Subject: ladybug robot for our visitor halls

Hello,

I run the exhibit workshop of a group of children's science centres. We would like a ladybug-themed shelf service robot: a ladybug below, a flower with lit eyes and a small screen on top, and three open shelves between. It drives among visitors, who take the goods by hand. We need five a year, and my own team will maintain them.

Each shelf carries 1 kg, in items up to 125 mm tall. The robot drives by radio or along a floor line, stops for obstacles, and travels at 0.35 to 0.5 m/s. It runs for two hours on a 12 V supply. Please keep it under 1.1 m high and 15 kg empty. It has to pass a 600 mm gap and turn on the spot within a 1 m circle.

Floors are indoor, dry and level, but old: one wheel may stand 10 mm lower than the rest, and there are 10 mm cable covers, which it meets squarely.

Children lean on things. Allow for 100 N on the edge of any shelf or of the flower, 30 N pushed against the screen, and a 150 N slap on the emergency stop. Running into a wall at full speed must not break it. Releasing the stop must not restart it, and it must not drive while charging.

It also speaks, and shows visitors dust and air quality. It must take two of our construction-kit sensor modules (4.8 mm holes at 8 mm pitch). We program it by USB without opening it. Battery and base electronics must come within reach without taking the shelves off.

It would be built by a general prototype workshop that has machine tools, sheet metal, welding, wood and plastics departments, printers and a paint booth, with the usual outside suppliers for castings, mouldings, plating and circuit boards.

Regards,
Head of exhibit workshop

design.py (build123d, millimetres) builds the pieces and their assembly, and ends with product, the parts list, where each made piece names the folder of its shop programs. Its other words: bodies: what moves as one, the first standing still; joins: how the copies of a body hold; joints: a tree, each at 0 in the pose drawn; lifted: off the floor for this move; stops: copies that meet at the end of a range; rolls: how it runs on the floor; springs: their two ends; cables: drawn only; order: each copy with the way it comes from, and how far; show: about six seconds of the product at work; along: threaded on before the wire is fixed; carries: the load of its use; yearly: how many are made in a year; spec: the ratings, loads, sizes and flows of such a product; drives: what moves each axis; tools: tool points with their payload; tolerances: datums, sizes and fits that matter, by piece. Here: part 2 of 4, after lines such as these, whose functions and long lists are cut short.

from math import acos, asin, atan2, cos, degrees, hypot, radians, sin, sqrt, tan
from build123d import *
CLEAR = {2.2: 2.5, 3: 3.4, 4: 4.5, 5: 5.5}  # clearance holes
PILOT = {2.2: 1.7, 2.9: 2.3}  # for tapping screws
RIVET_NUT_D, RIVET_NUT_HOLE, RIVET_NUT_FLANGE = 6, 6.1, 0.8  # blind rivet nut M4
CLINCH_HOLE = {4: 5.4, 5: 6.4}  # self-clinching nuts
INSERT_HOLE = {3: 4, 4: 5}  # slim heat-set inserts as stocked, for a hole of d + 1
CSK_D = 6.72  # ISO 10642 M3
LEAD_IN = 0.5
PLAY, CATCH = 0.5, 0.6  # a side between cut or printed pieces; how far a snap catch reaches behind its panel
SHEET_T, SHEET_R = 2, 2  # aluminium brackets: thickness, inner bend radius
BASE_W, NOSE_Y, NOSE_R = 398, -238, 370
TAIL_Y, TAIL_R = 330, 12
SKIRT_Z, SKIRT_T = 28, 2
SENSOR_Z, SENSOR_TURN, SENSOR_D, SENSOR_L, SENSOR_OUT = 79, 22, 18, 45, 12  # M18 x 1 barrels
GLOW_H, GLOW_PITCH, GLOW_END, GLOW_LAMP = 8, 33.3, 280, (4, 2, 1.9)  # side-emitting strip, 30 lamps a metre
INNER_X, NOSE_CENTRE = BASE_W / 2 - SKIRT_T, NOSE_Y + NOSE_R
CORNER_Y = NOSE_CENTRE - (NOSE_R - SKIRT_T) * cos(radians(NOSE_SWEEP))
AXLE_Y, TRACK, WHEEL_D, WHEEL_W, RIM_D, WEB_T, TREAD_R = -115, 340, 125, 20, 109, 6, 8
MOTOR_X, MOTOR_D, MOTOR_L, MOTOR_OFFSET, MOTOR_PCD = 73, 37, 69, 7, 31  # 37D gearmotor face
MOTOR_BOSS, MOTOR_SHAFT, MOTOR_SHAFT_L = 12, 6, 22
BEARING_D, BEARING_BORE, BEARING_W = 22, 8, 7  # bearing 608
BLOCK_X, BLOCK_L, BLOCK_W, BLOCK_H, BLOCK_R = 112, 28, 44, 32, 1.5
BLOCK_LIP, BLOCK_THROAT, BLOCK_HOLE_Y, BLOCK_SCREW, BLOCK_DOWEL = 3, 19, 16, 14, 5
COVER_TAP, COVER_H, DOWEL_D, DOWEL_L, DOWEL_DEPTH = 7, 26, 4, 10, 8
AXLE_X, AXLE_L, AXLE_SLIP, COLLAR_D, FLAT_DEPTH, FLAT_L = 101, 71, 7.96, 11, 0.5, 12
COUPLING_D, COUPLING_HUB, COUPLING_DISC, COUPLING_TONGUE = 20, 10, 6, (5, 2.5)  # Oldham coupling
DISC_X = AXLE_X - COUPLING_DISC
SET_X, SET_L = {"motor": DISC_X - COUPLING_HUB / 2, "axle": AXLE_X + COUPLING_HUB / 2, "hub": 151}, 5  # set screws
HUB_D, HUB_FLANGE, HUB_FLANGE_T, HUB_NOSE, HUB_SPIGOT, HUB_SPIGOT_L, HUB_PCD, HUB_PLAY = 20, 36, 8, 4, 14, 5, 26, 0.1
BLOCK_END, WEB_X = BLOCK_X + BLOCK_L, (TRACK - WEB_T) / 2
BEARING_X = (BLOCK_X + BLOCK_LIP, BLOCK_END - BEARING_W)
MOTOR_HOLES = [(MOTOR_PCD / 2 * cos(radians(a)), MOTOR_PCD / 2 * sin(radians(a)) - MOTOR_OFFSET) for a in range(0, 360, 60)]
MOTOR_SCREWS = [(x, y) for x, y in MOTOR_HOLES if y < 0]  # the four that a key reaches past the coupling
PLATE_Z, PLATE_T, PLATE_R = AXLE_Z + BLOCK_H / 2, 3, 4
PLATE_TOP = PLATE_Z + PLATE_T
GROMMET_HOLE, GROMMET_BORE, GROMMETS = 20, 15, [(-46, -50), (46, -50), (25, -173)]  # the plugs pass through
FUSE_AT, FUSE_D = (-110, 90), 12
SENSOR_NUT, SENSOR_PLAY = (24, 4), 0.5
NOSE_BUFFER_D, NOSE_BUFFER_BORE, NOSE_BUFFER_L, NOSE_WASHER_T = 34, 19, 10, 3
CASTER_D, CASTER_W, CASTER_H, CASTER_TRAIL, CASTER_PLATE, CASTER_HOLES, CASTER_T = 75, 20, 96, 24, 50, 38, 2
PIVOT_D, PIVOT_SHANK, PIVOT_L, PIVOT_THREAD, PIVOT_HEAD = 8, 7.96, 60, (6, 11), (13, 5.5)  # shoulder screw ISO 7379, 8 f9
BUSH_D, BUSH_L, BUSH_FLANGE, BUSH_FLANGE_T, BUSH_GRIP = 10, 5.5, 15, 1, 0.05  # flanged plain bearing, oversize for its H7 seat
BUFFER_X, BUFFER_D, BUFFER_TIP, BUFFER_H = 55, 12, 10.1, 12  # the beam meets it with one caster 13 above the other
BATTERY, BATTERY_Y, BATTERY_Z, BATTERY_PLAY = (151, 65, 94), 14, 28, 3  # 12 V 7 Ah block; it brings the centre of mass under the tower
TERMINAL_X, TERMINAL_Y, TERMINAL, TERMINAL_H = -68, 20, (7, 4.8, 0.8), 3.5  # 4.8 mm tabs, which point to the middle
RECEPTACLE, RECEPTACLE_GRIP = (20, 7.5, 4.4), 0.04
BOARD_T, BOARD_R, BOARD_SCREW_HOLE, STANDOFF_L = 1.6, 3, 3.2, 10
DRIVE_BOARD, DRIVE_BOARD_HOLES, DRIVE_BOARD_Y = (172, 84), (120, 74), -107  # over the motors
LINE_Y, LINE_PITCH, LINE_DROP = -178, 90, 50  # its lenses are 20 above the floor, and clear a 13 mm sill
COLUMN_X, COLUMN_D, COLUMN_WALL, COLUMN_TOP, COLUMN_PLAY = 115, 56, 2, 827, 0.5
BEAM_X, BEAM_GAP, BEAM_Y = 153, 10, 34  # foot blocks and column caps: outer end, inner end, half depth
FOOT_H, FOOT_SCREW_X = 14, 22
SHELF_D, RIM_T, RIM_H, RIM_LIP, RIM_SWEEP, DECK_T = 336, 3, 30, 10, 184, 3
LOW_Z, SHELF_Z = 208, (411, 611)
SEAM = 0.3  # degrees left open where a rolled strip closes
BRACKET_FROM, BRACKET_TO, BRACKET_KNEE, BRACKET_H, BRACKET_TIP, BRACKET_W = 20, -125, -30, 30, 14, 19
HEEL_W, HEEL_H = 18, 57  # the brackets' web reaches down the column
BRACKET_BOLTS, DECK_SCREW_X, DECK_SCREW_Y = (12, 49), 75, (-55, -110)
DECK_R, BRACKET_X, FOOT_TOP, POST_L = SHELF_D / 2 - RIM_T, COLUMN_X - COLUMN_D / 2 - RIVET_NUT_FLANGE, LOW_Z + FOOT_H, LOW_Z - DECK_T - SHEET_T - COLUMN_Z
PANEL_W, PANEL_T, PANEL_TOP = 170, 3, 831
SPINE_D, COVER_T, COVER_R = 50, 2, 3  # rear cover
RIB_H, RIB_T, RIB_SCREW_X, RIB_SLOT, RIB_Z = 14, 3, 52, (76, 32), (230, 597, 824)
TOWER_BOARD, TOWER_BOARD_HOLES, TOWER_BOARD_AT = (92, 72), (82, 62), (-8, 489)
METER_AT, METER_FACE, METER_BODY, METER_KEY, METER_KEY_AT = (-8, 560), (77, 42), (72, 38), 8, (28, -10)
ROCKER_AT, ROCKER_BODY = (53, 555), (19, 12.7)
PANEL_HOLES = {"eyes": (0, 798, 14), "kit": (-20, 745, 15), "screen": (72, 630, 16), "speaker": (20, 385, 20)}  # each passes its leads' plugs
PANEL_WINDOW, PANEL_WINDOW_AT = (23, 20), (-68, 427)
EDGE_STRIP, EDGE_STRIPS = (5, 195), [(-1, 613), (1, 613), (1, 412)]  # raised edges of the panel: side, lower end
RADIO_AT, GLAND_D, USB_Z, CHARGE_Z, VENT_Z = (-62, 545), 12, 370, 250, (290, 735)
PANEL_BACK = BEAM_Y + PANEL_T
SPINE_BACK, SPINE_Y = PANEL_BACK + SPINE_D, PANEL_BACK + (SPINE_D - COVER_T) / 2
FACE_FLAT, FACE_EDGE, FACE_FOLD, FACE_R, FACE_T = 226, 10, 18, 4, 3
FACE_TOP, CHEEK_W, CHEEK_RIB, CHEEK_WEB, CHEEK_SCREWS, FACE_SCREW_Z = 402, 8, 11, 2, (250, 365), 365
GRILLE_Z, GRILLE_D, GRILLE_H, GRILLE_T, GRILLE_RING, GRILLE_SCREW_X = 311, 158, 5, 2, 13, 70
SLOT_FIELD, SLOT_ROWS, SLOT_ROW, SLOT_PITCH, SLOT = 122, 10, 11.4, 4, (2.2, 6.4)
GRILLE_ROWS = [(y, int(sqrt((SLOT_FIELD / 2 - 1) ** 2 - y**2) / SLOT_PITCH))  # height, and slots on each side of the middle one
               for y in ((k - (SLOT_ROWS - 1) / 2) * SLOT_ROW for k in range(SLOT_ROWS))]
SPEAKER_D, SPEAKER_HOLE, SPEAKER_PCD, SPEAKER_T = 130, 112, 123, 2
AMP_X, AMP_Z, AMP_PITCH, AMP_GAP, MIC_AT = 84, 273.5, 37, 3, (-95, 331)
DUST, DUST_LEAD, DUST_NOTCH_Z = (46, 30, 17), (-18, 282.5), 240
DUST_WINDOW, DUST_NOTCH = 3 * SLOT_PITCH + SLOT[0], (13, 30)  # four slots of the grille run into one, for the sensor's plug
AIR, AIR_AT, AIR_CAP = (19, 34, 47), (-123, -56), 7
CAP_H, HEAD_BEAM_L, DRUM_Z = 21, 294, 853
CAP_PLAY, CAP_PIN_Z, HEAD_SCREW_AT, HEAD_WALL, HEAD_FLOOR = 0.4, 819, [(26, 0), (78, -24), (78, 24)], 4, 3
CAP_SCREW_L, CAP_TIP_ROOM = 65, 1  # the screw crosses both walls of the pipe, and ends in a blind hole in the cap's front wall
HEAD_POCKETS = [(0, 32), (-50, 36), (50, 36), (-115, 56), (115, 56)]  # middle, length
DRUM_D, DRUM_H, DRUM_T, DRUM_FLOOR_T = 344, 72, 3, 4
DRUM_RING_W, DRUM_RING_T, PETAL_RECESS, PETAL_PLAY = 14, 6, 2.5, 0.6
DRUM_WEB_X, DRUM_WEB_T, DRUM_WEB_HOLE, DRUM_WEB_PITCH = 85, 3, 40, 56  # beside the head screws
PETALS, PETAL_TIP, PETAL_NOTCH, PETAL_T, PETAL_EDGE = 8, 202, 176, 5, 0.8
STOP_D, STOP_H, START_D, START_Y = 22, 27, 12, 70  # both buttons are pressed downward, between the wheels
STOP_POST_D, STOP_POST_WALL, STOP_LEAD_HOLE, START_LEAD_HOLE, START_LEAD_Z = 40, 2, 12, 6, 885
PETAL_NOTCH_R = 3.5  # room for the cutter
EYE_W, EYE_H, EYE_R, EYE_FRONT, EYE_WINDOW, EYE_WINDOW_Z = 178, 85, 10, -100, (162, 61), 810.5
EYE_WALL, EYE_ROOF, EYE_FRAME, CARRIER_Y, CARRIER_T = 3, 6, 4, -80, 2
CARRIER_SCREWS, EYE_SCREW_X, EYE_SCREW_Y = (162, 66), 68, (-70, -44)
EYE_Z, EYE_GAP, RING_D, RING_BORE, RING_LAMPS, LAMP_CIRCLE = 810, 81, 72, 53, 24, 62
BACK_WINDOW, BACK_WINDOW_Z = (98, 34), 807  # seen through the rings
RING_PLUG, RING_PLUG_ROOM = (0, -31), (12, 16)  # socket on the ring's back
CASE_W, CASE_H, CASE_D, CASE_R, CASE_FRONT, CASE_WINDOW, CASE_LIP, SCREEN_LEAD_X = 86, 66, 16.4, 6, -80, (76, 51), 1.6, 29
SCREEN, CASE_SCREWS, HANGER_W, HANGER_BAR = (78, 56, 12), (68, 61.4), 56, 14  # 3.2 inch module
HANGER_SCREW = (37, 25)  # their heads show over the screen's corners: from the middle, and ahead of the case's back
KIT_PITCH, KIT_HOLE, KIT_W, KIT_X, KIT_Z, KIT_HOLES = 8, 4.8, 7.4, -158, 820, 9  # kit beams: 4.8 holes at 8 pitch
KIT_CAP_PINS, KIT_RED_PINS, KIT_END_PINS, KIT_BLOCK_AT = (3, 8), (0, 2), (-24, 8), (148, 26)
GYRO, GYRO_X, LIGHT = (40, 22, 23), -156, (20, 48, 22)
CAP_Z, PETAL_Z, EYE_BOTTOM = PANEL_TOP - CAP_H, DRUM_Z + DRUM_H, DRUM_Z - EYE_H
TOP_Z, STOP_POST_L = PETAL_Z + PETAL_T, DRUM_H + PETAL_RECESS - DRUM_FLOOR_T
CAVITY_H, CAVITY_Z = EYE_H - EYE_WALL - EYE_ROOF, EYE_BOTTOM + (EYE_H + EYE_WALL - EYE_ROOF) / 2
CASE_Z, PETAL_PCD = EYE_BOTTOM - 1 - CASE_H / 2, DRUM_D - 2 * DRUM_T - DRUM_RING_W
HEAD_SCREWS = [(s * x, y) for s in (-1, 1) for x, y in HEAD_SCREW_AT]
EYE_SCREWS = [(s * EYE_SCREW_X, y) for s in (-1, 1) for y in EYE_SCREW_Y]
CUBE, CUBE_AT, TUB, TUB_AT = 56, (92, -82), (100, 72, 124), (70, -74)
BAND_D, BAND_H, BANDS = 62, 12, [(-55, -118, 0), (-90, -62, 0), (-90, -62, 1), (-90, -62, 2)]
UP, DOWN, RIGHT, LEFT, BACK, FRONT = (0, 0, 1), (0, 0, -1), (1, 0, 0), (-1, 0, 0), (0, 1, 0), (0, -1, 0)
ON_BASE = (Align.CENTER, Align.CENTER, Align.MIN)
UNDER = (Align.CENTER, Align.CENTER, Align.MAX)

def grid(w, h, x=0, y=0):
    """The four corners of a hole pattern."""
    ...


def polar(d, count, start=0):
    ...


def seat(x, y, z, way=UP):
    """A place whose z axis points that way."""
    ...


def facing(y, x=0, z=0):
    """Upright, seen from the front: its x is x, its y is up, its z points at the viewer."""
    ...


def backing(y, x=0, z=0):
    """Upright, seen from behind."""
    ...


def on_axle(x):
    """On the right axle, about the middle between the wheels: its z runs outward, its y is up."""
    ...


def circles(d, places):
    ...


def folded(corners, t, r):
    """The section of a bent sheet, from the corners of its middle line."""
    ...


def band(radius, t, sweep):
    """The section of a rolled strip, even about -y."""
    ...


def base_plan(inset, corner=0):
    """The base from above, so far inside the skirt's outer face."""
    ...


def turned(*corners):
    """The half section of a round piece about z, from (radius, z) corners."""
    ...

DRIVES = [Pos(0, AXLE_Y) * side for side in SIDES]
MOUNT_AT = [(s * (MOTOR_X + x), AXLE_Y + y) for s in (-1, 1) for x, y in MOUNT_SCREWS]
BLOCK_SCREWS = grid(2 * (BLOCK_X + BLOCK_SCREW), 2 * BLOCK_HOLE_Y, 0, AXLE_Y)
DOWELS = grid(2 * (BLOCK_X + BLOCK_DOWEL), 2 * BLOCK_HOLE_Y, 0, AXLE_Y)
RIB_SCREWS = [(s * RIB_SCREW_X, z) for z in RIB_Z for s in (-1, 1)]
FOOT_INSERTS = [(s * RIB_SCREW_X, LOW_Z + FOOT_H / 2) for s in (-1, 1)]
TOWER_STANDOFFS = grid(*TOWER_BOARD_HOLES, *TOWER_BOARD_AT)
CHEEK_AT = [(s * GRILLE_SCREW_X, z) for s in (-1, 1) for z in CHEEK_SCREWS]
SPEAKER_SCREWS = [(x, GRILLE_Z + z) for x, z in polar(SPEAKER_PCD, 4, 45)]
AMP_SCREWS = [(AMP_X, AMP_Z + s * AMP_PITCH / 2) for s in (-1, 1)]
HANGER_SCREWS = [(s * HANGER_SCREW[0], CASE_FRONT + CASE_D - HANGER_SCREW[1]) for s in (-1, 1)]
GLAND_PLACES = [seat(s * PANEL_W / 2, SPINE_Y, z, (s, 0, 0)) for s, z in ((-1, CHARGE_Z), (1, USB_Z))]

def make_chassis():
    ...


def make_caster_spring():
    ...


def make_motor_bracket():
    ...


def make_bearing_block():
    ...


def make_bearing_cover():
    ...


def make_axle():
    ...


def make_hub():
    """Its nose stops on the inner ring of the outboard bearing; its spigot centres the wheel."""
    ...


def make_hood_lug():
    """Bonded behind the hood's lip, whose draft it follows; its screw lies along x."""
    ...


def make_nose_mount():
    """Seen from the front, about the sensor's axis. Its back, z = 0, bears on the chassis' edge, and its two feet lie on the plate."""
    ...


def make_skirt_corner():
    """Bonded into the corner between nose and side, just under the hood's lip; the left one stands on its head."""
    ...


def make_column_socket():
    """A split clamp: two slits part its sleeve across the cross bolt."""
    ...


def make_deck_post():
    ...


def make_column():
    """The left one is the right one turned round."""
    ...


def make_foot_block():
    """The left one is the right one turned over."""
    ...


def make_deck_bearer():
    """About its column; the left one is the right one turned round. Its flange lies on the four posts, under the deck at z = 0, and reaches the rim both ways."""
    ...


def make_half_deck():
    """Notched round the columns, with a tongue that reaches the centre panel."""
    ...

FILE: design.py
def make_right_bracket():
    """Its web lies on the column's rivet nuts at x = 0, its flange under the deck at z = 0."""
    half = SHEET_T / 2
    with BuildPart() as p:
        section = folded([(-half, -HEEL_H), (-half, -half), (-BRACKET_W, -half)], SHEET_T, SHEET_R)
        extrude(facing(BRACKET_FROM) * section, BRACKET_FROM - BRACKET_TO, dir=FRONT)
        with BuildSketch(Plane.YZ) as web:
            Polygon((BRACKET_TO, 0), (BRACKET_TO, -BRACKET_TIP), (BRACKET_KNEE, -BRACKET_H), (-HEEL_W / 2, -HEEL_H), (HEEL_W / 2, -HEEL_H),
                    (BRACKET_FROM, -BRACKET_TIP), (BRACKET_FROM, 0), align=None)
            fillet(web.vertices().filter_by(lambda v: v.Y < -1), 5)
            add(circles(CLEAR[4], [(0, -drop) for drop in BRACKET_BOLTS]), mode=Mode.SUBTRACT)
        extrude(amount=BRACKET_W, dir=LEFT, mode=Mode.INTERSECT)
        extrude(circles(CLEAR[3], [(DECK_SCREW_X - BRACKET_X, y) for y in DECK_SCREW_Y]), -SHEET_T, mode=Mode.SUBTRACT)
    return p.part


def make_left_bracket():
    with BuildPart() as p:
        add(make_right_bracket())
        mirror(about=Plane.YZ, mode=Mode.REPLACE)
    return p.part


# ======================================================================== centre panel, rear cover, speaker box
def make_centre_panel():
    """Seen from the front; its y is the height above the floor."""
    with BuildPart() as p:
        with BuildSketch():
            with Locations((0, LOW_Z)):
                Rectangle(PANEL_W, PANEL_TOP - LOW_Z, align=(Align.CENTER, Align.MIN))
                RectangleRounded(2 * BEAM_GAP, 2 * FOOT_H, 4, mode=Mode.SUBTRACT)
            add(circles(CLEAR[4], RIB_SCREWS + FOOT_INSERTS), mode=Mode.SUBTRACT)
            add(circles(CLEAR[3], TOWER_STANDOFFS + CHEEK_AT), mode=Mode.SUBTRACT)
            for x, z, d in PANEL_HOLES.values():
                add(circles(d, [(x, z)]), mode=Mode.SUBTRACT)
            with Locations(PANEL_WINDOW_AT):
                RectangleRounded(*PANEL_WINDOW, 1, mode=Mode.SUBTRACT)
            with Locations(METER_AT):
                Rectangle(METER_BODY[0] + PLAY, METER_BODY[1] + PLAY, mode=Mode.SUBTRACT)
            with Locations(ROCKER_AT):
                Rectangle(ROCKER_BODY[0] + PLAY, ROCKER_BODY[1] + PLAY, rotation=90, mode=Mode.SUBTRACT)
        extrude(amount=PANEL_T)
    return p.part


def make_edge_strip():
    with BuildPart() as p:
        with BuildSketch():
            Rectangle(*EDGE_STRIP, align=(Align.CENTER, Align.MIN))
        extrude(amount=PANEL_T)
    return p.part


def spine_rib(open_):
    """A tray behind the panel; the screws lie at z = 0, its front at y = 0 lies on the panel."""
    w, d = PANEL_W - 2 * COVER_T, SPINE_D - COVER_T
    with BuildPart() as p:
        with BuildSketch(Plane.XY.offset(-RIB_H / 2)) as s:
            Rectangle(w, d, align=(Align.CENTER, Align.MIN))
            fillet(s.vertices().group_by(Axis.Y)[-1], COVER_R + 0.5)
        extrude(amount=RIB_H)
        with BuildSketch(Plane.XY.offset(2 - RIB_H / 2)):
            with Locations((0, RIB_T)):
                Rectangle(w - 2 * RIB_T, d, align=(Align.CENTER, Align.MIN))
            with Locations((-w / 2, d / 2), (w / 2, d / 2)):
                RectangleRounded(20, 11, 2, mode=Mode.SUBTRACT)  # bosses
        extrude(amount=RIB_H, mode=Mode.SUBTRACT)
        with Locations(*[seat(s * w / 2, d / 2, 0, (s, 0, 0)) for s in (-1, 1)]):
            Cylinder(INSERT_HOLE[3] / 2, 8, align=UNDER, mode=Mode.SUBTRACT)
        with Locations(*[seat(s * RIB_SCREW_X, 0, 0, BACK) for s in (-1, 1)]):
            Cylinder(CLEAR[4] / 2, RIB_T, align=ON_BASE, mode=Mode.SUBTRACT)
        if open_:
            with BuildSketch():
                with Locations((0, d / 2)):
                    RectangleRounded(*RIB_SLOT, 8)
            extrude(amount=RIB_H, both=True, mode=Mode.SUBTRACT)
    return p.part


def make_spine_rib():
    return spine_rib(True)


def make_spine_roof():
    """Fitted upside down."""
    return spine_rib(False)


def make_rear_cover():
    x, back = (PANEL_W - COVER_T) / 2, SPINE_BACK - COVER_T / 2
    with BuildPart() as p:
        extrude(Pos(0, 0, LOW_Z) * folded([(-x, PANEL_BACK), (-x, back), (x, back), (x, PANEL_BACK)], COVER_T, COVER_R), PANEL_TOP - LOW_Z, dir=UP)
        with BuildSketch(backing(SPINE_BACK)):
            with Locations(*[(0, z) for z in VENT_Z]):
                with GridLocations(10, 0, 11, 1):
                    SlotOverall(36, 4, rotation=90)
        extrude(amount=-COVER_T, mode=Mode.SUBTRACT)
        extrude(Plane.YZ * circles(CLEAR[3], [(SPINE_Y, z) for z in RIB_Z]), PANEL_W, both=True, mode=Mode.SUBTRACT)
        with Locations(*GLAND_PLACES):
            Cylinder(GLAND_D / 2 + 0.2, COVER_T, align=UNDER, mode=Mode.SUBTRACT)
    return p.part


def make_speaker_face():
    """Its edges are folded back to the columns."""
    x, y = FACE_FLAT / 2, FACE_T / 2 - BEAM_Y
    tip = (x + FACE_EDGE * cos(radians(FACE_FOLD)), y + FACE_EDGE * sin(radians(FACE_FOLD)))
    with BuildPart() as p:
        extrude(Pos(0, 0, FOOT_TOP) * folded([(-tip[0], tip[1]), (-x, y), (x, y), tip], FACE_T, FACE_R), FACE_TOP - FOOT_TOP, dir=UP)
        with BuildSketch(facing(-BEAM_Y)):
            add(circles(SPEAKER_HOLE, [(0, GRILLE_Z)]))
            with Locations((DUST_LEAD[0], DUST_NOTCH_Z)):
                RectangleRounded(*DUST_NOTCH, 2, align=(Align.CENTER, Align.MIN))  # for the dust sensor's lead and plug
            add(circles(CLEAR[3], SPEAKER_SCREWS + AMP_SCREWS + [(s * GRILLE_SCREW_X, z) for s in (-1, 1) for z in (GRILLE_Z, FACE_SCREW_Z)]))
            add(circles(3, [MIC_AT]))
            with Locations(*[(s * (BRACKET_X - SHEET_T / 2), FACE_TOP) for s in (-1, 1)]):
                RectangleRounded(6, 2 * (FACE_TOP - SHELF_Z[0] + DECK_T + BRACKET_H + 1), 2)  # round the shelf brackets
        extrude(amount=-FACE_T, mode=Mode.SUBTRACT)
    return p.part


def make_grille():
    r, field = GRILLE_D / 2, GRILLE_D / 2 - GRILLE_RING
    with BuildPart() as p:
        revolve(turned((r, 0), (r, GRILLE_T), (r - GRILLE_H + GRILLE_T, GRILLE_H), (0, GRILLE_H), (0, GRILLE_H - GRILLE_T), (field, GRILLE_H - GRILLE_T), (field, 0)), Axis.Z)
        with BuildSketch():
            with Locations(*[(k * SLOT_PITCH, y) for y, count in GRILLE_ROWS for k in range(-count, count + 1)]):
                SlotOverall(SLOT[1], SLOT[0], rotation=90)  # round ends
            with Locations((DUST_LEAD[0], DUST_LEAD[1] - GRILLE_Z)):
                RectangleRounded(DUST_WINDOW, SLOT[1], SLOT[0] / 2)
            add(circles(CLEAR[3], [(-GRILLE_SCREW_X, 0), (GRILLE_SCREW_X, 0)]))
        extrude(amount=GRILLE_H, mode=Mode.SUBTRACT)
    return p.part


def make_speaker_cheek():
    """Between face and centre panel; its screws lie at x = 0."""
    depth, height = 2 * BEAM_Y - FACE_T, FACE_TOP - FOOT_TOP
    with BuildPart() as p:
        Box(CHEEK_W, depth, height, align=(Align.CENTER, Align.MIN, Align.MIN))
        with Locations((-CHEEK_WEB, CHEEK_RIB, 0)):
            Box(CHEEK_W, depth - 2 * CHEEK_RIB, height, align=(Align.CENTER, Align.MIN, Align.MIN), mode=Mode.SUBTRACT)
        with Locations(*[seat(0, 0, z - FOOT_TOP, FRONT) for z in (GRILLE_Z, FACE_SCREW_Z)], *[seat(0, depth, z - FOOT_TOP, BACK) for z in CHEEK_SCREWS]):
            Cylinder(PILOT[2.9] / 2, CHEEK_RIB, align=UNDER, mode=Mode.SUBTRACT)
        with Locations(seat(0, depth / 2, AMP_Z - FOOT_TOP, RIGHT)):
            Cylinder(8, 2 * CHEEK_W, mode=Mode.SUBTRACT)  # the amplifier's leads
    return p.part


# ======================================================================== head
def make_head_beam():
    with BuildPart() as p:
        with BuildSketch():
            RectangleRounded(HEAD_BEAM_L, 2 * BEAM_Y, 1)
            add(circles(CLEAR[4], HEAD_SCREWS), mode=Mode.SUBTRACT)
            Circle(STOP_LEAD_HOLE / 2, mode=Mode.SUBTRACT)
        extrude(amount=DRUM_Z - PANEL_TOP)
        with BuildSketch(Plane.XY.offset(HEAD_FLOOR)):
            for x, length in HEAD_POCKETS:
                with Locations((x, 0)):
                    RectangleRounded(length, 2 * (BEAM_Y - HEAD_WALL), 6)
        extrude(amount=DRUM_Z - PANEL_TOP, mode=Mode.SUBTRACT)
    return p.part


def make_drum_floor():
    with BuildPart() as p:
        with BuildSketch():
            Circle(DRUM_D / 2 - DRUM_T)
            add(circles(CLEAR[4], HEAD_SCREWS), mode=Mode.SUBTRACT)
            Circle(STOP_LEAD_HOLE / 2, mode=Mode.SUBTRACT)
            add(circles(CLEAR[3], EYE_SCREWS), mode=Mode.SUBTRACT)
        extrude(amount=DRUM_FLOOR_T)
    return p.part


def make_drum_wall():
    with BuildPart() as p:
        extrude(band(DRUM_D / 2, DRUM_T, 360 - SEAM), DRUM_H + PETAL_RECESS, dir=UP)
    return p.part


def make_drum_ring():
    with BuildPart() as p:
        with BuildSketch():
            Circle(DRUM_D / 2 - DRUM_T)
            Circle(DRUM_D / 2 - DRUM_T - DRUM_RING_W, mode=Mode.SUBTRACT)
            add(circles(PILOT[2.9], polar(PETAL_PCD, PETALS, -90)), mode=Mode.SUBTRACT)
        extrude(amount=DRUM_RING_T)
    return p.part


def make_drum_web():
    """Stands fore and aft between floor and ring, and leads a load on the petals to the head beam."""
    length = 2 * (sqrt((DRUM_D / 2 - DRUM_T) ** 2 - (DRUM_WEB_X + DRUM_WEB_T / 2) ** 2) - PLAY)
    height = DRUM_H + PETAL_RECESS - DRUM_RING_T - DRUM_FLOOR_T
    with BuildPart() as p:
        with BuildSketch():
            Rectangle(length, height, align=(Align.CENTER, Align.MIN))
            add(circles(DRUM_WEB_HOLE, [(k * DRUM_WEB_PITCH, height / 2) for k in (-2, -1, 1, 2)]), mode=Mode.SUBTRACT)
        extrude(amount=DRUM_WEB_T)
    return p.part


def make_stop_post():
    """Stands round the stop button, and leads a blow on it down to the head beam."""
    with BuildPart() as p:
        Cylinder(STOP_POST_D / 2, STOP_POST_L, align=ON_BASE)
        Hole(STOP_POST_D / 2 - STOP_POST_WALL)
        with Locations(seat(0, 0, START_LEAD_Z - DRUM_Z - DRUM_FLOOR_T, BACK)):
            Cylinder(START_LEAD_HOLE / 2, STOP_POST_D, align=ON_BASE, mode=Mode.SUBTRACT)
    return p.part


def make_petal_top():
    tips, notches = polar(2 * PETAL_TIP, PETALS, -90), polar(2 * PETAL_NOTCH, PETALS, -90 - 180 / PETALS)
    with BuildPart() as p:
        with BuildSketch() as s:
            with BuildLine():
                for k in range(PETALS):
                    ThreePointArc(notches[k], tips[k], notches[(k + 1) % PETALS])
            make_face()
            fillet(s.vertices(), PETAL_NOTCH_R)
        extrude(amount=PETAL_T, dir=UP)
        chamfer(p.edges().group_by(Axis.Z)[0], PETAL_EDGE)
        Cylinder(DRUM_D / 2 + PETAL_PLAY, PETAL_RECESS, align=ON_BASE, mode=Mode.SUBTRACT)  # locates on the drum wall
        with BuildSketch():
            add(circles(CLEAR[3], polar(PETAL_PCD, PETALS, -90)))
            Circle((STOP_D + PLAY) / 2)  # 22.5 for a 22 mm button
            add(circles(START_D + PLAY, [(0, START_Y)]))
        extrude(amount=PETAL_T, mode=Mode.SUBTRACT)
    return p.part


def make_eye_housing():
    """Seen from the front, about the middle of its cavity; its face is z = 0."""
    depth, roof = -BEAM_Y - EYE_FRONT, DRUM_Z - CAVITY_Z
    with BuildPart() as p:
        with BuildSketch():
            with Locations((0, roof - EYE_H / 2)):
                RectangleRounded(EYE_W, EYE_H, EYE_R)
        extrude(amount=-depth)
        chamfer(p.edges().group_by(Axis.Z)[-1], 1.5)
        with BuildSketch(Plane.XY.offset(-EYE_FRAME)):
            RectangleRounded(EYE_W - 2 * EYE_WALL, CAVITY_H, EYE_R - EYE_WALL)
        extrude(amount=-depth, mode=Mode.SUBTRACT)
        with BuildSketch(Plane.XY.offset(-depth)):
            RectangleRounded(EYE_W - EYE_WALL, CAVITY_H + EYE_WALL, EYE_R - EYE_WALL / 2)  # rebate for the back
        extrude(amount=CARRIER_T, mode=Mode.SUBTRACT)
        extrude(Pos(0, 0, -EYE_FRAME) * circles(9, grid(*CARRIER_SCREWS)), EYE_FRONT + EYE_FRAME - CARRIER_Y)
        extrude(Pos(0, 0, EYE_FRONT - CARRIER_Y) * circles(PILOT[2.9], grid(*CARRIER_SCREWS)), 10, mode=Mode.SUBTRACT)
        with Locations((0, EYE_WINDOW_Z - CAVITY_Z, 0)):
            Box(*EYE_WINDOW, EYE_FRAME, align=UNDER, mode=Mode.SUBTRACT)
        with Locations(*[seat(x, roof, EYE_FRONT - y, BACK) for x, y in EYE_SCREWS]):
            Cylinder(PILOT[2.9] / 2, EYE_ROOF, align=UNDER, mode=Mode.SUBTRACT)
        with Locations(*[seat(x, roof - EYE_H, EYE_FRONT - y, FRONT) for x, y in HANGER_SCREWS]):
            Cylinder(CLEAR[3] / 2, EYE_WALL, align=UNDER, mode=Mode.SUBTRACT)
    return p.part


def make_eye_carrier():
    eyes = [(s * EYE_GAP / 2, EYE_Z - CAVITY_Z) for s in (-1, 1)]
    with BuildPart() as p:
        with BuildSketch():
            RectangleRounded(EYE_W - 2 * EYE_WALL - 2 * PLAY, CAVITY_H - 2 * PLAY, EYE_R - EYE_WALL)
            add(circles(RING_BORE, eyes), mode=Mode.SUBTRACT)
            with Locations(*[(x + RING_PLUG[0], y + RING_PLUG[1] + 3) for x, y in eyes]):
                RectangleRounded(*RING_PLUG_ROOM, 1, mode=Mode.SUBTRACT)
            add(circles(CLEAR[3], grid(*CARRIER_SCREWS)), mode=Mode.SUBTRACT)
        extrude(amount=-CARRIER_T)
    return p.part


def make_eye_back():
    """It stays on the head beam when the housing is drawn off forward."""
    with BuildPart() as p:
        with BuildSketch():
            RectangleRounded(EYE_W - EYE_WALL - 2 * PLAY, CAVITY_H + EYE_WALL - 2 * PLAY, EYE_R - EYE_WALL / 2)
            with Locations((0, BACK_WINDOW_Z - CAVITY_Z)):
                RectangleRounded(*BACK_WINDOW, 1, mode=Mode.SUBTRACT)
        extrude(amount=CARRIER_T)
    return p.part


def make_screen_case():
    """Seen from the front; its face is z = 0."""
    with BuildPart() as p:
        with BuildSketch():
            RectangleRounded(CASE_W, CASE_H, CASE_R)
        extrude(amount=-CASE_D)
        chamfer(p.edges().group_by(Axis.Z)[-1], 1)
        with BuildSketch():
            RectangleRounded(*CASE_WINDOW, 2)
        extrude(amount=-CASE_D, mode=Mode.SUBTRACT)
        with Locations((0, 0, -CASE_LIP)):
            Box(SCREEN[0] + 2 * PLAY, SCREEN[1] + 2 * PLAY, CASE_D, align=UNDER, mode=Mode.SUBTRACT)
        with Locations((SCREEN_LEAD_X, -CASE_H / 2, -CASE_D)):
            Box(5, 14, 10, align=ON_BASE, mode=Mode.SUBTRACT)
        with BuildSketch(Plane.YZ):  # room for the hanger's tab and its bend
            sunk = EYE_BOTTOM - SHEET_T - CASE_Z - PLAY
            Polygon((sunk - SHEET_R / 2, -CASE_D), (CASE_H / 2, -CASE_D), (CASE_H / 2, 0), (sunk, 0), (sunk, SHEET_R / 2 - CASE_D), align=None)
        extrude(amount=HANGER_W / 2 + PLAY, both=True, mode=Mode.SUBTRACT)
        extrude(Pos(0, 0, -CASE_D) * circles(PILOT[2.2], grid(*CASE_SCREWS)), 9, mode=Mode.SUBTRACT)
    return p.part


def make_screen_hanger():
    """The case's back, with a tab that reaches forward over the case and is screwed under the eye housing."""
    top, half, relief = EYE_BOTTOM - CASE_Z, SHEET_T / 2, SHEET_T + SHEET_R + 1
    with BuildPart() as p:
        with BuildSketch():
            RectangleRounded(CASE_W, CASE_H, CASE_R)
            with Locations((0, top)):
                Rectangle(HANGER_W + 2 * SHEET_T, 2 * relief, mode=Mode.SUBTRACT)
            with Locations(*grid(CASE_SCREWS[0], CASE_H)):
                SlotCenterToCenter(CASE_H - CASE_SCREWS[1], CLEAR[2.2], rotation=90, mode=Mode.SUBTRACT)
        extrude(amount=-SHEET_T)
        extrude(Plane.YZ * folded([(top - relief - 1, -half), (top - half, -half), (top - half, HANGER_SCREW[1])], SHEET_T, SHEET_R), HANGER_W / 2, both=True)
        with BuildSketch(facing(top, z=HANGER_SCREW[1])):
            RectangleRounded(CASE_W, HANGER_BAR, 4)
            add(circles(CLEAR[3], [(s * HANGER_SCREW[0], 0) for s in (-1, 1)]), mode=Mode.SUBTRACT)
        extrude(amount=SHEET_T)
    return p.part


# ======================================================================== circuit boards
def bare_board(size, holes):
    with BuildPart() as p:
        with BuildSketch():
            RectangleRounded(*size, BOARD_R)
            add(circles(BOARD_SCREW_HOLE, grid(*holes)), mode=Mode.SUBTRACT)
        extrude(amount=BOARD_T)
    return p.part


def make_drive_board():
    return bare_board(DRIVE_BOARD, DRIVE_BOARD_HOLES)


def make_tower_board():
    return bare_board(TOWER_BOARD, TOWER_BOARD_HOLES)


def make_eye_ring():
    with BuildPart() as p:
        Cylinder(RING_D / 2, BOARD_T, align=ON_BASE)
        Hole(RING_BORE / 2)
    return p.part


# ======================================================================== bought: running gear
def make_gearmotor():
    with BuildPart() as p:
        with Locations((0, -MOTOR_OFFSET, 0)):
            Cylinder(MOTOR_D / 2, 26, align=UNDER)
            Cylinder(17, MOTOR_L - 14, align=UNDER)
            Cylinder(16, MOTOR_L, align=UNDER)  # encoder cap
        Cylinder(MOTOR_BOSS / 2, 6, align=ON_BASE)
        Cylinder(MOTOR_SHAFT / 2, 12, mode=Mode.SUBTRACT)
        extrude(circles(3, MOTOR_HOLES), -4, mode=Mode.SUBTRACT)
    return p.part

def make_motor_shaft():
    with BuildPart() as p:
        with Locations((0, 0, -6)):
            Cylinder(MOTOR_SHAFT / 2 - 0.02, MOTOR_SHAFT_L + 6, align=ON_BASE)
        chamfer(p.edges().group_by(Axis.Z)[-1], 0.4)
        with Locations((0, FLAT_DEPTH - MOTOR_SHAFT / 2, MOTOR_SHAFT_L)):
            Box(MOTOR_SHAFT, 2, 15.5, align=(Align.CENTER, Align.MAX, Align.MAX), mode=Mode.SUBTRACT)
    return p.part


def coupling_hub(bore, turn):
    """Its tongue stands on z = 0, and slides in the disc."""
    with BuildPart() as p:
        Cylinder(COUPLING_D / 2, COUPLING_HUB, align=UNDER)
        with BuildSketch():
            Circle(COUPLING_D / 2)
            Rectangle(COUPLING_D, COUPLING_TONGUE[0], rotation=turn, mode=Mode.INTERSECT)
        extrude(amount=COUPLING_TONGUE[1])
        Cylinder(bore / 2, 2 * COUPLING_HUB, mode=Mode.SUBTRACT)
        with Locations(seat(0, 0, -COUPLING_HUB / 2, FRONT)):
            Cylinder(2, COUPLING_D / 2, align=ON_BASE, mode=Mode.SUBTRACT)  # M4
    return p.part


def make_coupling_disc():
    with BuildPart() as p:
        Cylinder(COUPLING_D / 2, COUPLING_DISC, align=ON_BASE)
        Box(COUPLING_D, *COUPLING_TONGUE, align=ON_BASE, mode=Mode.SUBTRACT)
        with Locations((0, 0, COUPLING_DISC)):
            Box(COUPLING_D, *COUPLING_TONGUE, rotation=(0, 0, 90), align=UNDER, mode=Mode.SUBTRACT)
        Hole(BEARING_BORE / 2 + 0.5)
    return p.part


def make_buffer():
    with BuildPart() as p:
        Cone(BUFFER_TIP / 2, BUFFER_D / 2, BUFFER_H, align=UNDER)
    return p.part


def make_sleeve(d, bore, length):
    """Bearing rings, washers, spacers, pins and bands."""
    with BuildPart() as p:
        Cylinder(d / 2, length, align=ON_BASE)
        Hole(bore / 2)
    return p.part


def make_wheel():
    with BuildPart() as p:
        with BuildSketch():
            Circle(RIM_D / 2)
            Circle(RIM_D / 2 - 3, mode=Mode.SUBTRACT)
        extrude(amount=WHEEL_W / 2, both=True)
        with BuildSketch():
            Circle(HUB_FLANGE / 2 + 1)
            with PolarLocations(RIM_D / 4 + 6, 6):
                Rectangle(RIM_D / 2 - 14, 10)
            Circle(HUB_SPIGOT / 2, mode=Mode.SUBTRACT)
            add(circles(CLEAR[4], polar(HUB_PCD, 4, 45)), mode=Mode.SUBTRACT)
        extrude(amount=WEB_T / 2, both=True)
    return p.part


def make_tyre():
    with BuildPart() as p:
        Cylinder(WHEEL_D / 2, WHEEL_W)
        fillet(p.edges().filter_by(GeomType.CIRCLE), TREAD_R)
        Hole(RIM_D / 2)
    return p.part


def make_caster_plate():
    with BuildPart() as p:
        with BuildSketch():
            RectangleRounded(CASTER_PLATE, CASTER_PLATE, 5)
            add(circles(CLEAR[4], grid(CASTER_HOLES, CASTER_HOLES)), mode=Mode.SUBTRACT)
        extrude(amount=-CASTER_T)
        revolve(turned((0, -1), (17, -1), (17, -7), (4, -7), (4, -10.6), (7, -10.6), (7, -13), (0, -13)), Axis.Z)  # race and king pin
    return p.part


def make_caster_fork():
    axle = (CASTER_TRAIL, CASTER_D / 2 - CASTER_H)
    with BuildPart() as p:
        with BuildSketch(Plane.YZ):
            Polygon((-12, -8), (-12, -16), (axle[0] - 6, axle[1] - 4), (axle[0] + 7, axle[1]), (12, -8), align=None)
            with Locations(axle):
                Circle(7.5)
        extrude(amount=CASTER_W / 2 + 3.5, both=True)
        Box(CASTER_W + 3, CASTER_D, 2 * CASTER_H, mode=Mode.SUBTRACT)
        with Locations((0, 0, -7.05)):
            Cylinder(19, 3.5, align=UNDER)
            Cylinder(4.05, 3.5, align=UNDER, mode=Mode.SUBTRACT)
        extrude(Plane.YZ * circles(6, [axle]), CASTER_W / 2 + 4.5, both=True)
    return p.part


def make_caster_wheel():
    with BuildPart() as p:
        Cylinder(CASTER_D / 2, CASTER_W)
        fillet(p.edges().filter_by(GeomType.CIRCLE), 4)
        Cylinder(8, CASTER_W + 2.6)
        Hole(3.05)
    return p.part


def make_pivot_bush():
    """Its flange stands on z = 0."""
    with BuildPart() as p:
        Cylinder((BUSH_D + BUSH_GRIP) / 2, BUSH_L - BUSH_FLANGE_T, align=UNDER)
        chamfer(p.edges().group_by(Axis.Z)[0], LEAD_IN)
        Cylinder(BUSH_FLANGE / 2, BUSH_FLANGE_T, align=ON_BASE)
        Hole(PIVOT_D / 2)
    return p.part


def make_pivot_screw():
    with BuildPart() as p:
        Cylinder(PIVOT_SHANK / 2, PIVOT_L, align=UNDER)
        chamfer(p.edges().group_by(Axis.Z)[0], 0.3)
        Cylinder(PIVOT_THREAD[0] / 2, PIVOT_L + PIVOT_THREAD[1], align=UNDER)
        chamfer(p.edges().group_by(Axis.Z)[0], LEAD_IN)
        Cylinder(PIVOT_HEAD[0] / 2, PIVOT_HEAD[1], align=ON_BASE)
        with BuildSketch(Plane.XY.offset(PIVOT_HEAD[1])):
            RegularPolygon(PIVOT_D / 4, 6, major_radius=False)
        extrude(amount=-3.3, mode=Mode.SUBTRACT)
    return p.part


# ======================================================================== bought: electrics
def make_block(w, d, h, r=0):
    """Pads and plain cases."""
    with BuildPart() as p:
        Box(w, d, h, align=ON_BASE)
        if r:
            fillet(p.edges(), r)
    return p.part


def make_battery():
    with BuildPart() as p:
        add(make_block(*BATTERY, 3))
        with Locations(*[(TERMINAL_X, s * TERMINAL_Y, BATTERY[2]) for s in (-1, 1)]):
            Box(2, TERMINAL[1], TERMINAL_H + TERMINAL[2] / 2, align=(Align.MAX, Align.CENTER, Align.MIN))
            with Locations((0, 0, TERMINAL_H)):
                Box(*TERMINAL, align=(Align.MIN, Align.CENTER, Align.CENTER))
    return p.part


def make_receptacle():
    """Fully insulated; its mouth is at x = 0."""
    with BuildPart() as p:
        Box(*RECEPTACLE, align=(Align.MIN, Align.CENTER, Align.CENTER))
        fillet(p.edges().filter_by(Axis.X), 1.5)
        Box(*TERMINAL[:2], TERMINAL[2] - RECEPTACLE_GRIP, align=(Align.MIN, Align.CENTER, Align.CENTER), mode=Mode.SUBTRACT)
    return p.part


def make_fuse_holder():
    with BuildPart() as p:
        revolve(turned((0, -12), (6, -12), (6.5, -3), (8, -3), (8, 0), (FUSE_D / 2, 0), (FUSE_D / 2, 12), (5, 12), (5, 30), (2, 30), (2, 36), (0, 36)), Axis.Z)
    return p.part


def make_grommet():
    r, bore = GROMMET_HOLE / 2, GROMMET_BORE / 2
    with BuildPart() as p:
        revolve(turned((bore, -1.5), (r, -1.5), (r + 0.8, 0), (r, 0), (r, PLATE_T), (r + 2, PLATE_T), (r + 1.5, PLATE_T + 1.5), (bore, PLATE_T + 1.5)), Axis.Z)
    return p.part


def make_barrel_sensor():
    with BuildPart() as p:
        with Locations((0, 0, SENSOR_OUT)):
            Cylinder(SENSOR_D / 2, SENSOR_L, align=UNDER)
            chamfer(p.edges().group_by(Axis.Z)[-1], 0.6)
            Cylinder(SENSOR_D / 2 - 2, 1, align=UNDER, mode=Mode.SUBTRACT)
        extrude(Pos(0, 0, SENSOR_OUT - 1) * circles(5, [(-3.2, 0), (3.2, 0)]), 0.6)  # sender and receiver
    return p.part


def make_line_sensor():
    with BuildPart() as p:
        with BuildSketch():
            RectangleRounded(128, 18, 2)
            add(circles(3.2, [(s * LINE_PITCH / 2, 0) for s in (-1, 1)]), mode=Mode.SUBTRACT)
        extrude(amount=-BOARD_T)
        with GridLocations(28, 0, 5, 1):
            Box(10, 6, 8, align=UNDER)
        with Locations((GROMMETS[2][0], 5, 0)):
            Box(20, 6, 7, align=ON_BASE)  # socket
    return p.part


def make_glow_strip():
    """Its lamps lie along its lower edge, level with the skirt's, and shine down on the floor."""
    with BuildPart() as p:
        with BuildSketch():
            add(base_plan(SKIRT_T, 7))
            add(base_plan(SKIRT_T + 0.6, 6.4), mode=Mode.SUBTRACT)
            with Locations((0, GLOW_END)):
                Rectangle(BASE_W, TAIL_Y, align=(Align.CENTER, Align.MIN), mode=Mode.SUBTRACT)
        extrude(amount=GLOW_H, dir=UP)
        radius = NOSE_R - SKIRT_T - 0.3
        nose = [Pos(0, NOSE_CENTRE) * Rot(0, 0, degrees((k + 0.5) * GLOW_PITCH / radius)) * backing(-radius, z=GLOW_LAMP[1] / 2).location for k in range(-6, 6)]
        sides = [Pos(s * (INNER_X - 0.3), CORNER_Y + (k + 0.5) * GLOW_PITCH, GLOW_LAMP[1] / 2) * Rot(0, 0, 90 * s) * backing(0).location for s in (-1, 1) for k in range(14)]
        with Locations(*nose, *sides):
            Box(*GLOW_LAMP, align=ON_BASE)
    return p.part


def catches(width):
    """The two spring catches of a snap-in case, behind the centre panel."""
    with BuildSketch() as s:
        Polygon((width / 2, -PANEL_T), (width / 2, -PANEL_T - 6), ((width + PLAY) / 2 + CATCH, -PANEL_T), align=None)
        mirror(about=Plane.YZ)
    return Plane.XZ * s.sketch


def make_meter():
    with BuildPart() as p:
        with BuildSketch():
            RectangleRounded(*METER_FACE, 3)
        extrude(amount=2.5)
        with Locations((0, 0, 2.5)):
            Box(46, 30, 1, mode=Mode.SUBTRACT)
            with Locations(*[(s * METER_KEY_AT[0], METER_KEY_AT[1]) for s in (-1, 1)]):
                Box(METER_KEY, METER_KEY, 1)
        Box(*METER_BODY, 16, align=UNDER)
        extrude(catches(METER_BODY[0]), 5, both=True)
    return p.part


def make_rocker():
    with BuildPart() as p:
        Box(*ROCKER_BODY, 11, align=UNDER)
        extrude(catches(ROCKER_BODY[0]), 3, both=True)
        Box(7.8, 4.8, 17, align=UNDER)
        Box(21, 15, 2, align=ON_BASE)
        with BuildSketch(Plane.XZ):
            Polygon((-8.3, 2), (8.3, 2), (8.3, 5), (-8.3, 3), align=None)
        extrude(amount=5, both=True)
    return p.part


def make_stop_button():
    r = STOP_D / 2
    with BuildPart() as p:
        revolve(turned((0, -30), (r - 1, -30), (r - 1, -12), (r, -12), (r, 0), (14, 0), (14, 6), (10, 6), (10, 13), (20, 15), (20, 21), (14, 25), (0, STOP_H)), Axis.Z)
    return p.part


def make_start_button():
    r = START_D / 2
    with BuildPart() as p:
        revolve(turned((0, -20), (r - 1, -20), (r - 1, -10), (r, -10), (r, 0), (r + 2.5, 0), (r + 2, 2.5), (r - 1, 2.5), (r - 1, 5), (0, 5.5)), Axis.Z)
    return p.part


def make_gland():
    r = GLAND_D / 2
    with BuildPart() as p:
        revolve(turned((2.1, -8), (r, -8), (r, 5.5), (8.35, 5.5), (8.35, 16), (7.9, 19), (r, 22), (2.1, 22)), Axis.Z)
        with BuildSketch():
            RegularPolygon(7.5, 6, major_radius=False)
            Circle(r - 1, mode=Mode.SUBTRACT)
        extrude(amount=3.5)
    return p.part


def make_usb_plug():
    """A moulded USB-A coupling; its lead comes in at z = 0."""
    with BuildPart() as p:
        Cone(2.8, 4, 10, align=ON_BASE)
        with BuildSketch(Plane.XY.offset(10)):
            RectangleRounded(17, 10, 3)
        extrude(amount=24)
        with Locations((0, 0, 34)):
            Box(12.5, 5.1, 9, align=UNDER, mode=Mode.SUBTRACT)  # USB-A
    return p.part


def make_charge_plug():
    """MR30: plus, inhibit and minus, at a pitch of 3.5."""
    with BuildPart() as p:
        Box(17, 5.4, 12, align=(Align.MAX, Align.CENTER, Align.CENTER))
        chamfer(p.edges().filter_by(Axis.X).group_by(Axis.Z)[-1], 1)
        Box(6, 3.8, 10.4, align=(Align.MIN, Align.CENTER, Align.CENTER))
        extrude(Plane.YZ * circles(2, [(0, k * 3.5) for k in (-1, 0, 1)]), 6, mode=Mode.SUBTRACT)
    return p.part


def make_speaker():
    r, cone = SPEAKER_D / 2, SPEAKER_HOLE / 2
    with BuildPart() as p:
        revolve(turned((r, 0), (r, -SPEAKER_T), (cone, -SPEAKER_T), (28, -32), (32, -32), (32, -50), (0, -50), (0, -16), (8, -17), (14, -22), (cone - 8, -2), (cone - 4, 0)), Axis.Z)
        extrude(circles(CLEAR[3], polar(SPEAKER_PCD, 4, 45)), -SPEAKER_T, mode=Mode.SUBTRACT)
    return p.part


def make_amplifier():
    with BuildPart() as p:
        with BuildSketch():
            RectangleRounded(18, AMP_PITCH + 8, 2)
            add(circles(3.2, [(0, s * AMP_PITCH / 2) for s in (-1, 1)]), mode=Mode.SUBTRACT)
        extrude(amount=BOARD_T)
        Box(10, 24, 6, align=ON_BASE)
    return p.part


def make_radio():
    with BuildPart() as p:
        Box(16, 37, BOARD_T, align=ON_BASE)
        with Locations((0, 4, 0)):
            Box(13, 27, 4, align=ON_BASE)
        with Locations((0, -15, 0)):
            Box(12, 6, 8, align=ON_BASE)  # socket
    return p.part


def make_dust_sensor():
    with BuildPart() as p:
        Box(*DUST, align=ON_BASE)
        with Locations((-15, -10, DUST[2])):
            Box(11, 6, 3, align=ON_BASE)  # socket
        with Locations((2, -2, 0)):
            Cylinder(4, 3 * DUST[2], mode=Mode.SUBTRACT)
    return p.part


def make_dust_shield():
    with BuildPart() as p:
        with BuildSketch(Plane.XY.offset(DUST[2])):
            Rectangle(DUST[0], DUST[1] - 1)
            with Locations((-14, -10)):
                Rectangle(20, 11, mode=Mode.SUBTRACT)
            add(circles(8, [(2, -2)]), mode=Mode.SUBTRACT)
            add(circles(2.4, [(-2, 7), (8, 7), (10, 0), (11, -5), (15, -6), (19, 2)]), mode=Mode.SUBTRACT)
        extrude(amount=0.6)
    return p.part


def make_air_sensor():
    with BuildPart() as p:
        Box(AIR[0], AIR[1], AIR[2] - AIR_CAP, align=ON_BASE)
        fillet(p.edges().filter_by(Axis.Z), 2)
        with Locations((AIR[0] / 2, -8, 14)):
            Box(4, 10, 5)  # socket
    return p.part


def make_air_inlet():
    with BuildPart() as p:
        Box(AIR[0], AIR[1], AIR_CAP, align=ON_BASE)
        fillet(p.edges().filter_by(Axis.Z), 2)
        with Locations((0, 0, AIR_CAP)):
            with GridLocations(0, 5, 1, 5):
                Box(13, 2, 4, mode=Mode.SUBTRACT)
    return p.part


# ======================================================================== bought: construction kit
def make_kit_beam():
    with BuildPart() as p:
        with BuildSketch():
            with Locations(((KIT_HOLES - 1) * KIT_PITCH / 2, 0)):
                SlotCenterToCenter((KIT_HOLES - 1) * KIT_PITCH, KIT_W)
        extrude(amount=KIT_PITCH)
        with Locations(*[(k * KIT_PITCH, 0, KIT_PITCH) for k in range(KIT_HOLES)]):
            CounterBoreHole(KIT_HOLE / 2, 3.1, 0.8)
    return p.part


def make_bush_pin():
    with BuildPart() as p:
        Cylinder(KIT_HOLE / 2, 2 * KIT_PITCH, align=UNDER)
        Cylinder(KIT_W / 2, KIT_PITCH, align=ON_BASE)
        Hole(1.5)
    return p.part


def make_gyro_module():
    """Seen from the front, about the first hole of its lug."""
    w, d, h = GYRO
    with BuildPart() as p:
        with Locations((GYRO_X - KIT_X, KIT_PITCH / 2 + h / 2, 0)):
            Box(w, h, d, align=ON_BASE)
        fillet(p.edges(), 2.5)
        with Locations((GYRO_X - KIT_X - 2, KIT_PITCH / 2 + h / 2, d)):
            Box(w - 10, h - 7, 1.2, mode=Mode.SUBTRACT)
        with BuildSketch():
            with Locations((KIT_PITCH, 0)):
                SlotCenterToCenter(2 * KIT_PITCH, KIT_W)
                Rectangle(2 * KIT_PITCH, 7, align=(Align.CENTER, Align.MIN))
            add(circles(KIT_HOLE, [(k * KIT_PITCH, 0) for k in range(3)]), mode=Mode.SUBTRACT)
        extrude(amount=KIT_PITCH)
    return p.part


def make_light_module():
    """Its pins lie on x = 0, z = 0."""
    w, d, h = LIGHT
    with BuildPart() as p:
        with Locations((0, -BEAM_Y, -1)):
            Box(w, d, h, align=(Align.MIN, Align.MIN, Align.CENTER))
        fillet(p.edges().filter_by_position(Axis.X, 1, w), 4)
        extrude(facing(-BEAM_Y) * circles(2, [(11, -1), (14, 2), (14, -4)]), -3, mode=Mode.SUBTRACT)
        extrude(Plane.YZ * circles(KIT_HOLE, [(y, 0) for y in KIT_END_PINS]), KIT_PITCH, mode=Mode.SUBTRACT)
    return p.part


def make_kit_block():
    with BuildPart() as p:
        with Locations((4, 0, 0)):
            Box(16, 14, 13, align=UNDER)
        fillet(p.edges().filter_by(Axis.Y), 2)
        Cylinder(KIT_HOLE / 2, KIT_PITCH, align=UNDER, mode=Mode.SUBTRACT)
        extrude(facing(0) * circles(KIT_HOLE, [(7, -7)]), 7, both=True, mode=Mode.SUBTRACT)
    return p.part


# ======================================================================== bought: fasteners
HEADS = {"ISO4762": {3: (5.5, 3), 4: (7, 4), 5: (8.5, 5)}, "ISO7380": {3: (5.7, 1.65), 4: (7.6, 2.2)}, "ISO4017": {4: (7, 2.8)},
         "ISO7045": {3: (5.6, 2.4), 4: (8, 3.1), 5: (9.5, 3.7)}, "TAPPING": {2.2: (4.2, 1.8), 2.9: (5.5, 2.4)}}


def make_screw(kind, d, length):
    with BuildPart() as p:
        Cylinder(d / 2, length, align=UNDER)
        chamfer(p.edges().group_by(Axis.Z)[0], 0.12 * d)
        if kind == "ISO10642":
            Cone(d / 2, CSK_D / 2, (CSK_D - d) / 2, align=UNDER)
            top = 0
        elif kind == "ISO4026":
            top = 0
        else:
            head, top = HEADS[kind][d]
            Cylinder(head / 2, top, align=ON_BASE)
            fillet(p.edges().group_by(Axis.Z)[-1], top * (0.1 if kind == "ISO4762" else 0.7))
        with BuildSketch(Plane.XY.offset(top)):
            if kind in ("ISO7045", "TAPPING"):
                Rectangle(d, d / 4)
                Rectangle(d / 4, d)
            else:
                RegularPolygon(d * {"ISO4762": 0.4, "ISO4026": 0.25}.get(kind, 0.31), 6, major_radius=False)
        extrude(amount=-0.4 * d, mode=Mode.SUBTRACT)
    return p.part


def make_hexagon_screw(d, length):
    across, height = HEADS["ISO4017"][d]
    with BuildPart() as p:
        Cylinder(d / 2, length, align=UNDER)
        chamfer(p.edges().group_by(Axis.Z)[0], 0.12 * d)
        with BuildSketch():
            RegularPolygon(across / 2, 6, major_radius=False)
        extrude(amount=height)
    return p.part


def make_nut(d, across, height):
    """Nuts and hexagon standoffs."""
    with BuildPart() as p:
        with BuildSketch():
            RegularPolygon(across / 2, 6, major_radius=False)
        extrude(amount=height)
        Hole(d / 2)
    return p.part


def make_clinch_nut(d):
    with BuildPart() as p:
        Cylinder({4: 7.9, 5: 8.7}[d] / 2, 2, align=ON_BASE)
        Cylinder(CLINCH_HOLE[d] / 2, 0.9, align=UNDER)
        Hole(d / 2)
    return p.part


def make_rivet_nut():
    """As set: its flange stands on z = 0, and its bulge lies behind the column's wall."""
    r, grip = RIVET_NUT_D / 2, COLUMN_WALL + 0.3
    with BuildPart() as p:
        revolve(turned((2.2, RIVET_NUT_FLANGE), (4.5, RIVET_NUT_FLANGE), (4.5, 0), (r, 0), (r, -grip), (r + 0.8, -grip), (r + 0.8, -grip - 1), (r, -grip - 1),
                       (r, -8), (2, -8), (2, -3), (2.2, -3)), Axis.Z)
    return p.part


def make_insert(d, length):
    with BuildPart() as p:
        Cylinder(INSERT_HOLE[d] / 2, length, align=UNDER)
        Hole(d / 2)
    return p.part


def make_dowel():
    with BuildPart() as p:
        Cylinder(DOWEL_D / 2, DOWEL_L, align=ON_BASE)
        chamfer(p.edges().filter_by(GeomType.CIRCLE), 0.4)
    return p.part


# ======================================================================== goods
def make_puzzle_cube():
    with BuildPart() as p:
        with Locations((0, 0, CUBE / 2)):
            Box(CUBE, CUBE, CUBE)
        fillet(p.edges(), 2)
        for way in (UP, RIGHT, BACK):
            with Locations(*[seat(0, 0, CUBE / 2, way) * Pos(0, 0, s * CUBE / 6) for s in (-1, 1)]):
                add(make_layer_joint(), mode=Mode.SUBTRACT)
    return p.part


def make_layer_joint():
    with BuildPart() as p:
        Box(CUBE + 2, CUBE + 2, 0.8)
        Box(CUBE - 3, CUBE - 3, 0.8, mode=Mode.SUBTRACT)
    return p.part


def make_tub():
    w, d, h = TUB
    with BuildPart() as p:
        with BuildSketch():
            SlotOverall(w - 2, d - 2)
        extrude(amount=h)
        fillet(p.edges().group_by(Axis.Z)[0], 6)
        with BuildSketch(*[Plane.XY.offset(z) for z in range(8, h - 12, 14)]):
            SlotOverall(w, d)
        extrude(amount=12.5)
        with BuildSketch(Plane.XY.offset(4)):
            SlotOverall(w - 6, d - 6)
        extrude(amount=h, mode=Mode.SUBTRACT)
    return p.part


# ======================================================================== the robot
if __name__ == "__main__":
    m3x5, m4x8, m4x12, m4x25 = (make_screw("ISO4762", d, n) for d, n in ((3, 5), (4, 8), (4, 12), (4, 25)))
    m5x20, m5x30, m5x40, m5x70 = (make_screw("ISO4762", 5, n) for n in (20, 30, 40, 70))
    button3x8, button3x10, button3x14 = (make_screw("ISO7380", 3, n) for n in (8, 10, 14))
    button4x8, button4x10, button4x12, button4x16 = (make_screw("ISO7380", 4, n) for n in (8, 10, 12, 16))
    pan3x6, pan3x8, pan4x35, pan5x30 = (make_screw("ISO7045", d, n) for d, n in ((3, 6), (3, 8), (4, 35), (5, 30)))
    tapping, long_tapping, small_tapping = (make_screw("TAPPING", d, n) for d, n in ((2.9, 9.5), (2.9, 16), (2.2, 9.5)))
    sunk3x10, set_screw, rivet_nut = make_screw("ISO10642", 3, 10), make_screw("ISO4026", 4, SET_L), make_rivet_nut()
    cap_screw = make_hexagon_screw(4, CAP_SCREW_L)
    lock3, lock4, lock5, standoff = make_nut(3, 5.5, 4), make_nut(4, 7, 5), make_nut(5, 8, 6.2), make_nut(3, 5.5, STANDOFF_L)
    clinch4, clinch5, insert3, insert4, long_insert4, short_insert4 = make_clinch_nut(4), make_clinch_nut(5), make_insert(3, 6), make_insert(4, 6), make_insert(4, 8), make_insert(4, 4)
    motor, shaft, mount, axle, block = make_gearmotor(), make_motor_shaft(), make_motor_bracket(), make_axle(), make_bearing_block()
    driving_hub, disc, coupling = coupling_hub(MOTOR_SHAFT, 0), make_coupling_disc(), coupling_hub(BEARING_BORE, 90)
    inner, outer = make_sleeve(12.5, BEARING_BORE, BEARING_W), make_sleeve(BEARING_D, 12.6, BEARING_W)
    cover, hub, wheel, tyre, dowel = make_bearing_cover(), make_hub(), make_wheel(), make_tyre(), make_dowel()
    caster, fork, roller, bush, spring = make_caster_plate(), make_caster_fork(), make_caster_wheel(), make_pivot_bush(), make_caster_spring()
    nose_mount, (nose_washer, nose_buffer) = make_nose_mount(), (make_sleeve(NOSE_BUFFER_D, NOSE_BUFFER_BORE, n) for n in (NOSE_WASHER_T, NOSE_BUFFER_L))
    buffer, receptacle, grommet, line_post = make_buffer(), make_receptacle(), make_grommet(), make_nut(3, 5.5, LINE_DROP)
    corner, lug, barrel, barrel_nut = make_skirt_corner(), make_hood_lug(), make_barrel_sensor(), make_nut(SENSOR_D, *SENSOR_NUT)
    socket, post, bearer, column, foot = make_column_socket(), make_deck_post(), make_deck_bearer(), make_column(), make_foot_block()
    deck, edge_strip, left_bracket, right_bracket = make_half_deck(), make_edge_strip(), make_left_bracket(), make_right_bracket()
    gland, gland_nut = make_gland(), make_nut(GLAND_D, 17, 5)
    rib, cheek, spacer, ring, web = make_spine_rib(), make_speaker_cheek(), make_sleeve(5, 3.2, AMP_GAP), make_eye_ring(), make_drum_web()
    kit_pin, bush_pin, kit_block, wristband = make_sleeve(KIT_HOLE, 3, 2 * KIT_PITCH), make_bush_pin(), make_kit_block(), make_sleeve(BAND_D, BAND_D - 4, BAND_H)
    dust_place, face_back = facing(-BEAM_Y - GRILLE_H, z=GRILLE_Z).location, FACE_T - BEAM_Y
    case_back, cover_x = facing(CASE_FRONT + CASE_D, z=CASE_Z).location, PANEL_W / 2
    set_screws = [side * on_axle(SET_X[k]) * seat(0, FLAT_DEPTH - d / 2 - SET_L, 0, FRONT) for side in DRIVES for k, d in (("motor", MOTOR_SHAFT), ("axle", BEARING_BORE), ("hub", BEARING_BORE))]

    assembly = Compound(children=[
        Pos(0, 0, 0) * make_chassis(),  # Chassis-1
        *[side * on_axle(MOTOR_X) * motor for side in DRIVES],  # Gearmotor
        *[side * on_axle(MOTOR_X) * shaft for side in DRIVES],  # Motor shaft
        *[side * on_axle(MOTOR_X) * mount for side in DRIVES],  # Motor bracket
        *[side * on_axle(MOTOR_X + SHEET_T) * Pos(x, y) * m3x5 for side in DRIVES for x, y in MOTOR_SCREWS],  # Motor screw
        *[seat(x, y, PLATE_TOP) * clinch4 for x, y in MOUNT_AT],  # Mount nut
        *[seat(x, y, PLATE_Z - SHEET_T, DOWN) * button4x8 for x, y in MOUNT_AT],  # Mount screw
        *[side * on_axle(DISC_X) * driving_hub for side in DRIVES],  # Coupling hub
        *[side * on_axle(DISC_X) * disc for side in DRIVES],  # Coupling disc
        *[side * on_axle(AXLE_X) * Rot(0, 180, 0) * coupling for side in DRIVES],  # Coupling
        *[side * on_axle(AXLE_X) * axle for side in DRIVES],  # Axle
        *[side * on_axle(x) * inner for side in DRIVES for x in BEARING_X],  # Inner ring
        *[side * on_axle(x) * outer for side in DRIVES for x in BEARING_X],  # Outer ring
        *[side * on_axle(BLOCK_X) * block for side in DRIVES],  # Bearing block
        *[side * on_axle(BLOCK_END) * cover for side in DRIVES],  # Bearing cover
        *[side * on_axle(BLOCK_END + SHEET_T) * Pos(s * BLOCK_HOLE_Y, 0) * button3x8 for side in DRIVES for s in (-1, 1)],  # Bearing screw
        *[seat(x, y, PLATE_Z - DOWEL_DEPTH + 0.5) * dowel for x, y in DOWELS],  # Dowel
        *[seat(x, y, PLATE_TOP) * clinch5 for x, y in BLOCK_SCREWS],  # Block nut
        *[seat(x, y, PLATE_Z - BLOCK_H, DOWN) * m5x40 for x, y in BLOCK_SCREWS],  # Block screw
        *[side * on_axle(BLOCK_END) * hub for side in DRIVES],  # Hub
        *[place * set_screw for place in set_screws],  # Set screw
        *[side * on_axle(TRACK / 2) * wheel for side in DRIVES],  # Wheel
        *[side * on_axle(TRACK / 2) * tyre for side in DRIVES],  # Tyre
        *[side * on_axle(WEB_X + WEB_T) * Pos(x, y) * m4x12 for side in DRIVES for x, y in polar(HUB_PCD, 4, 45)],  # Wheel screw
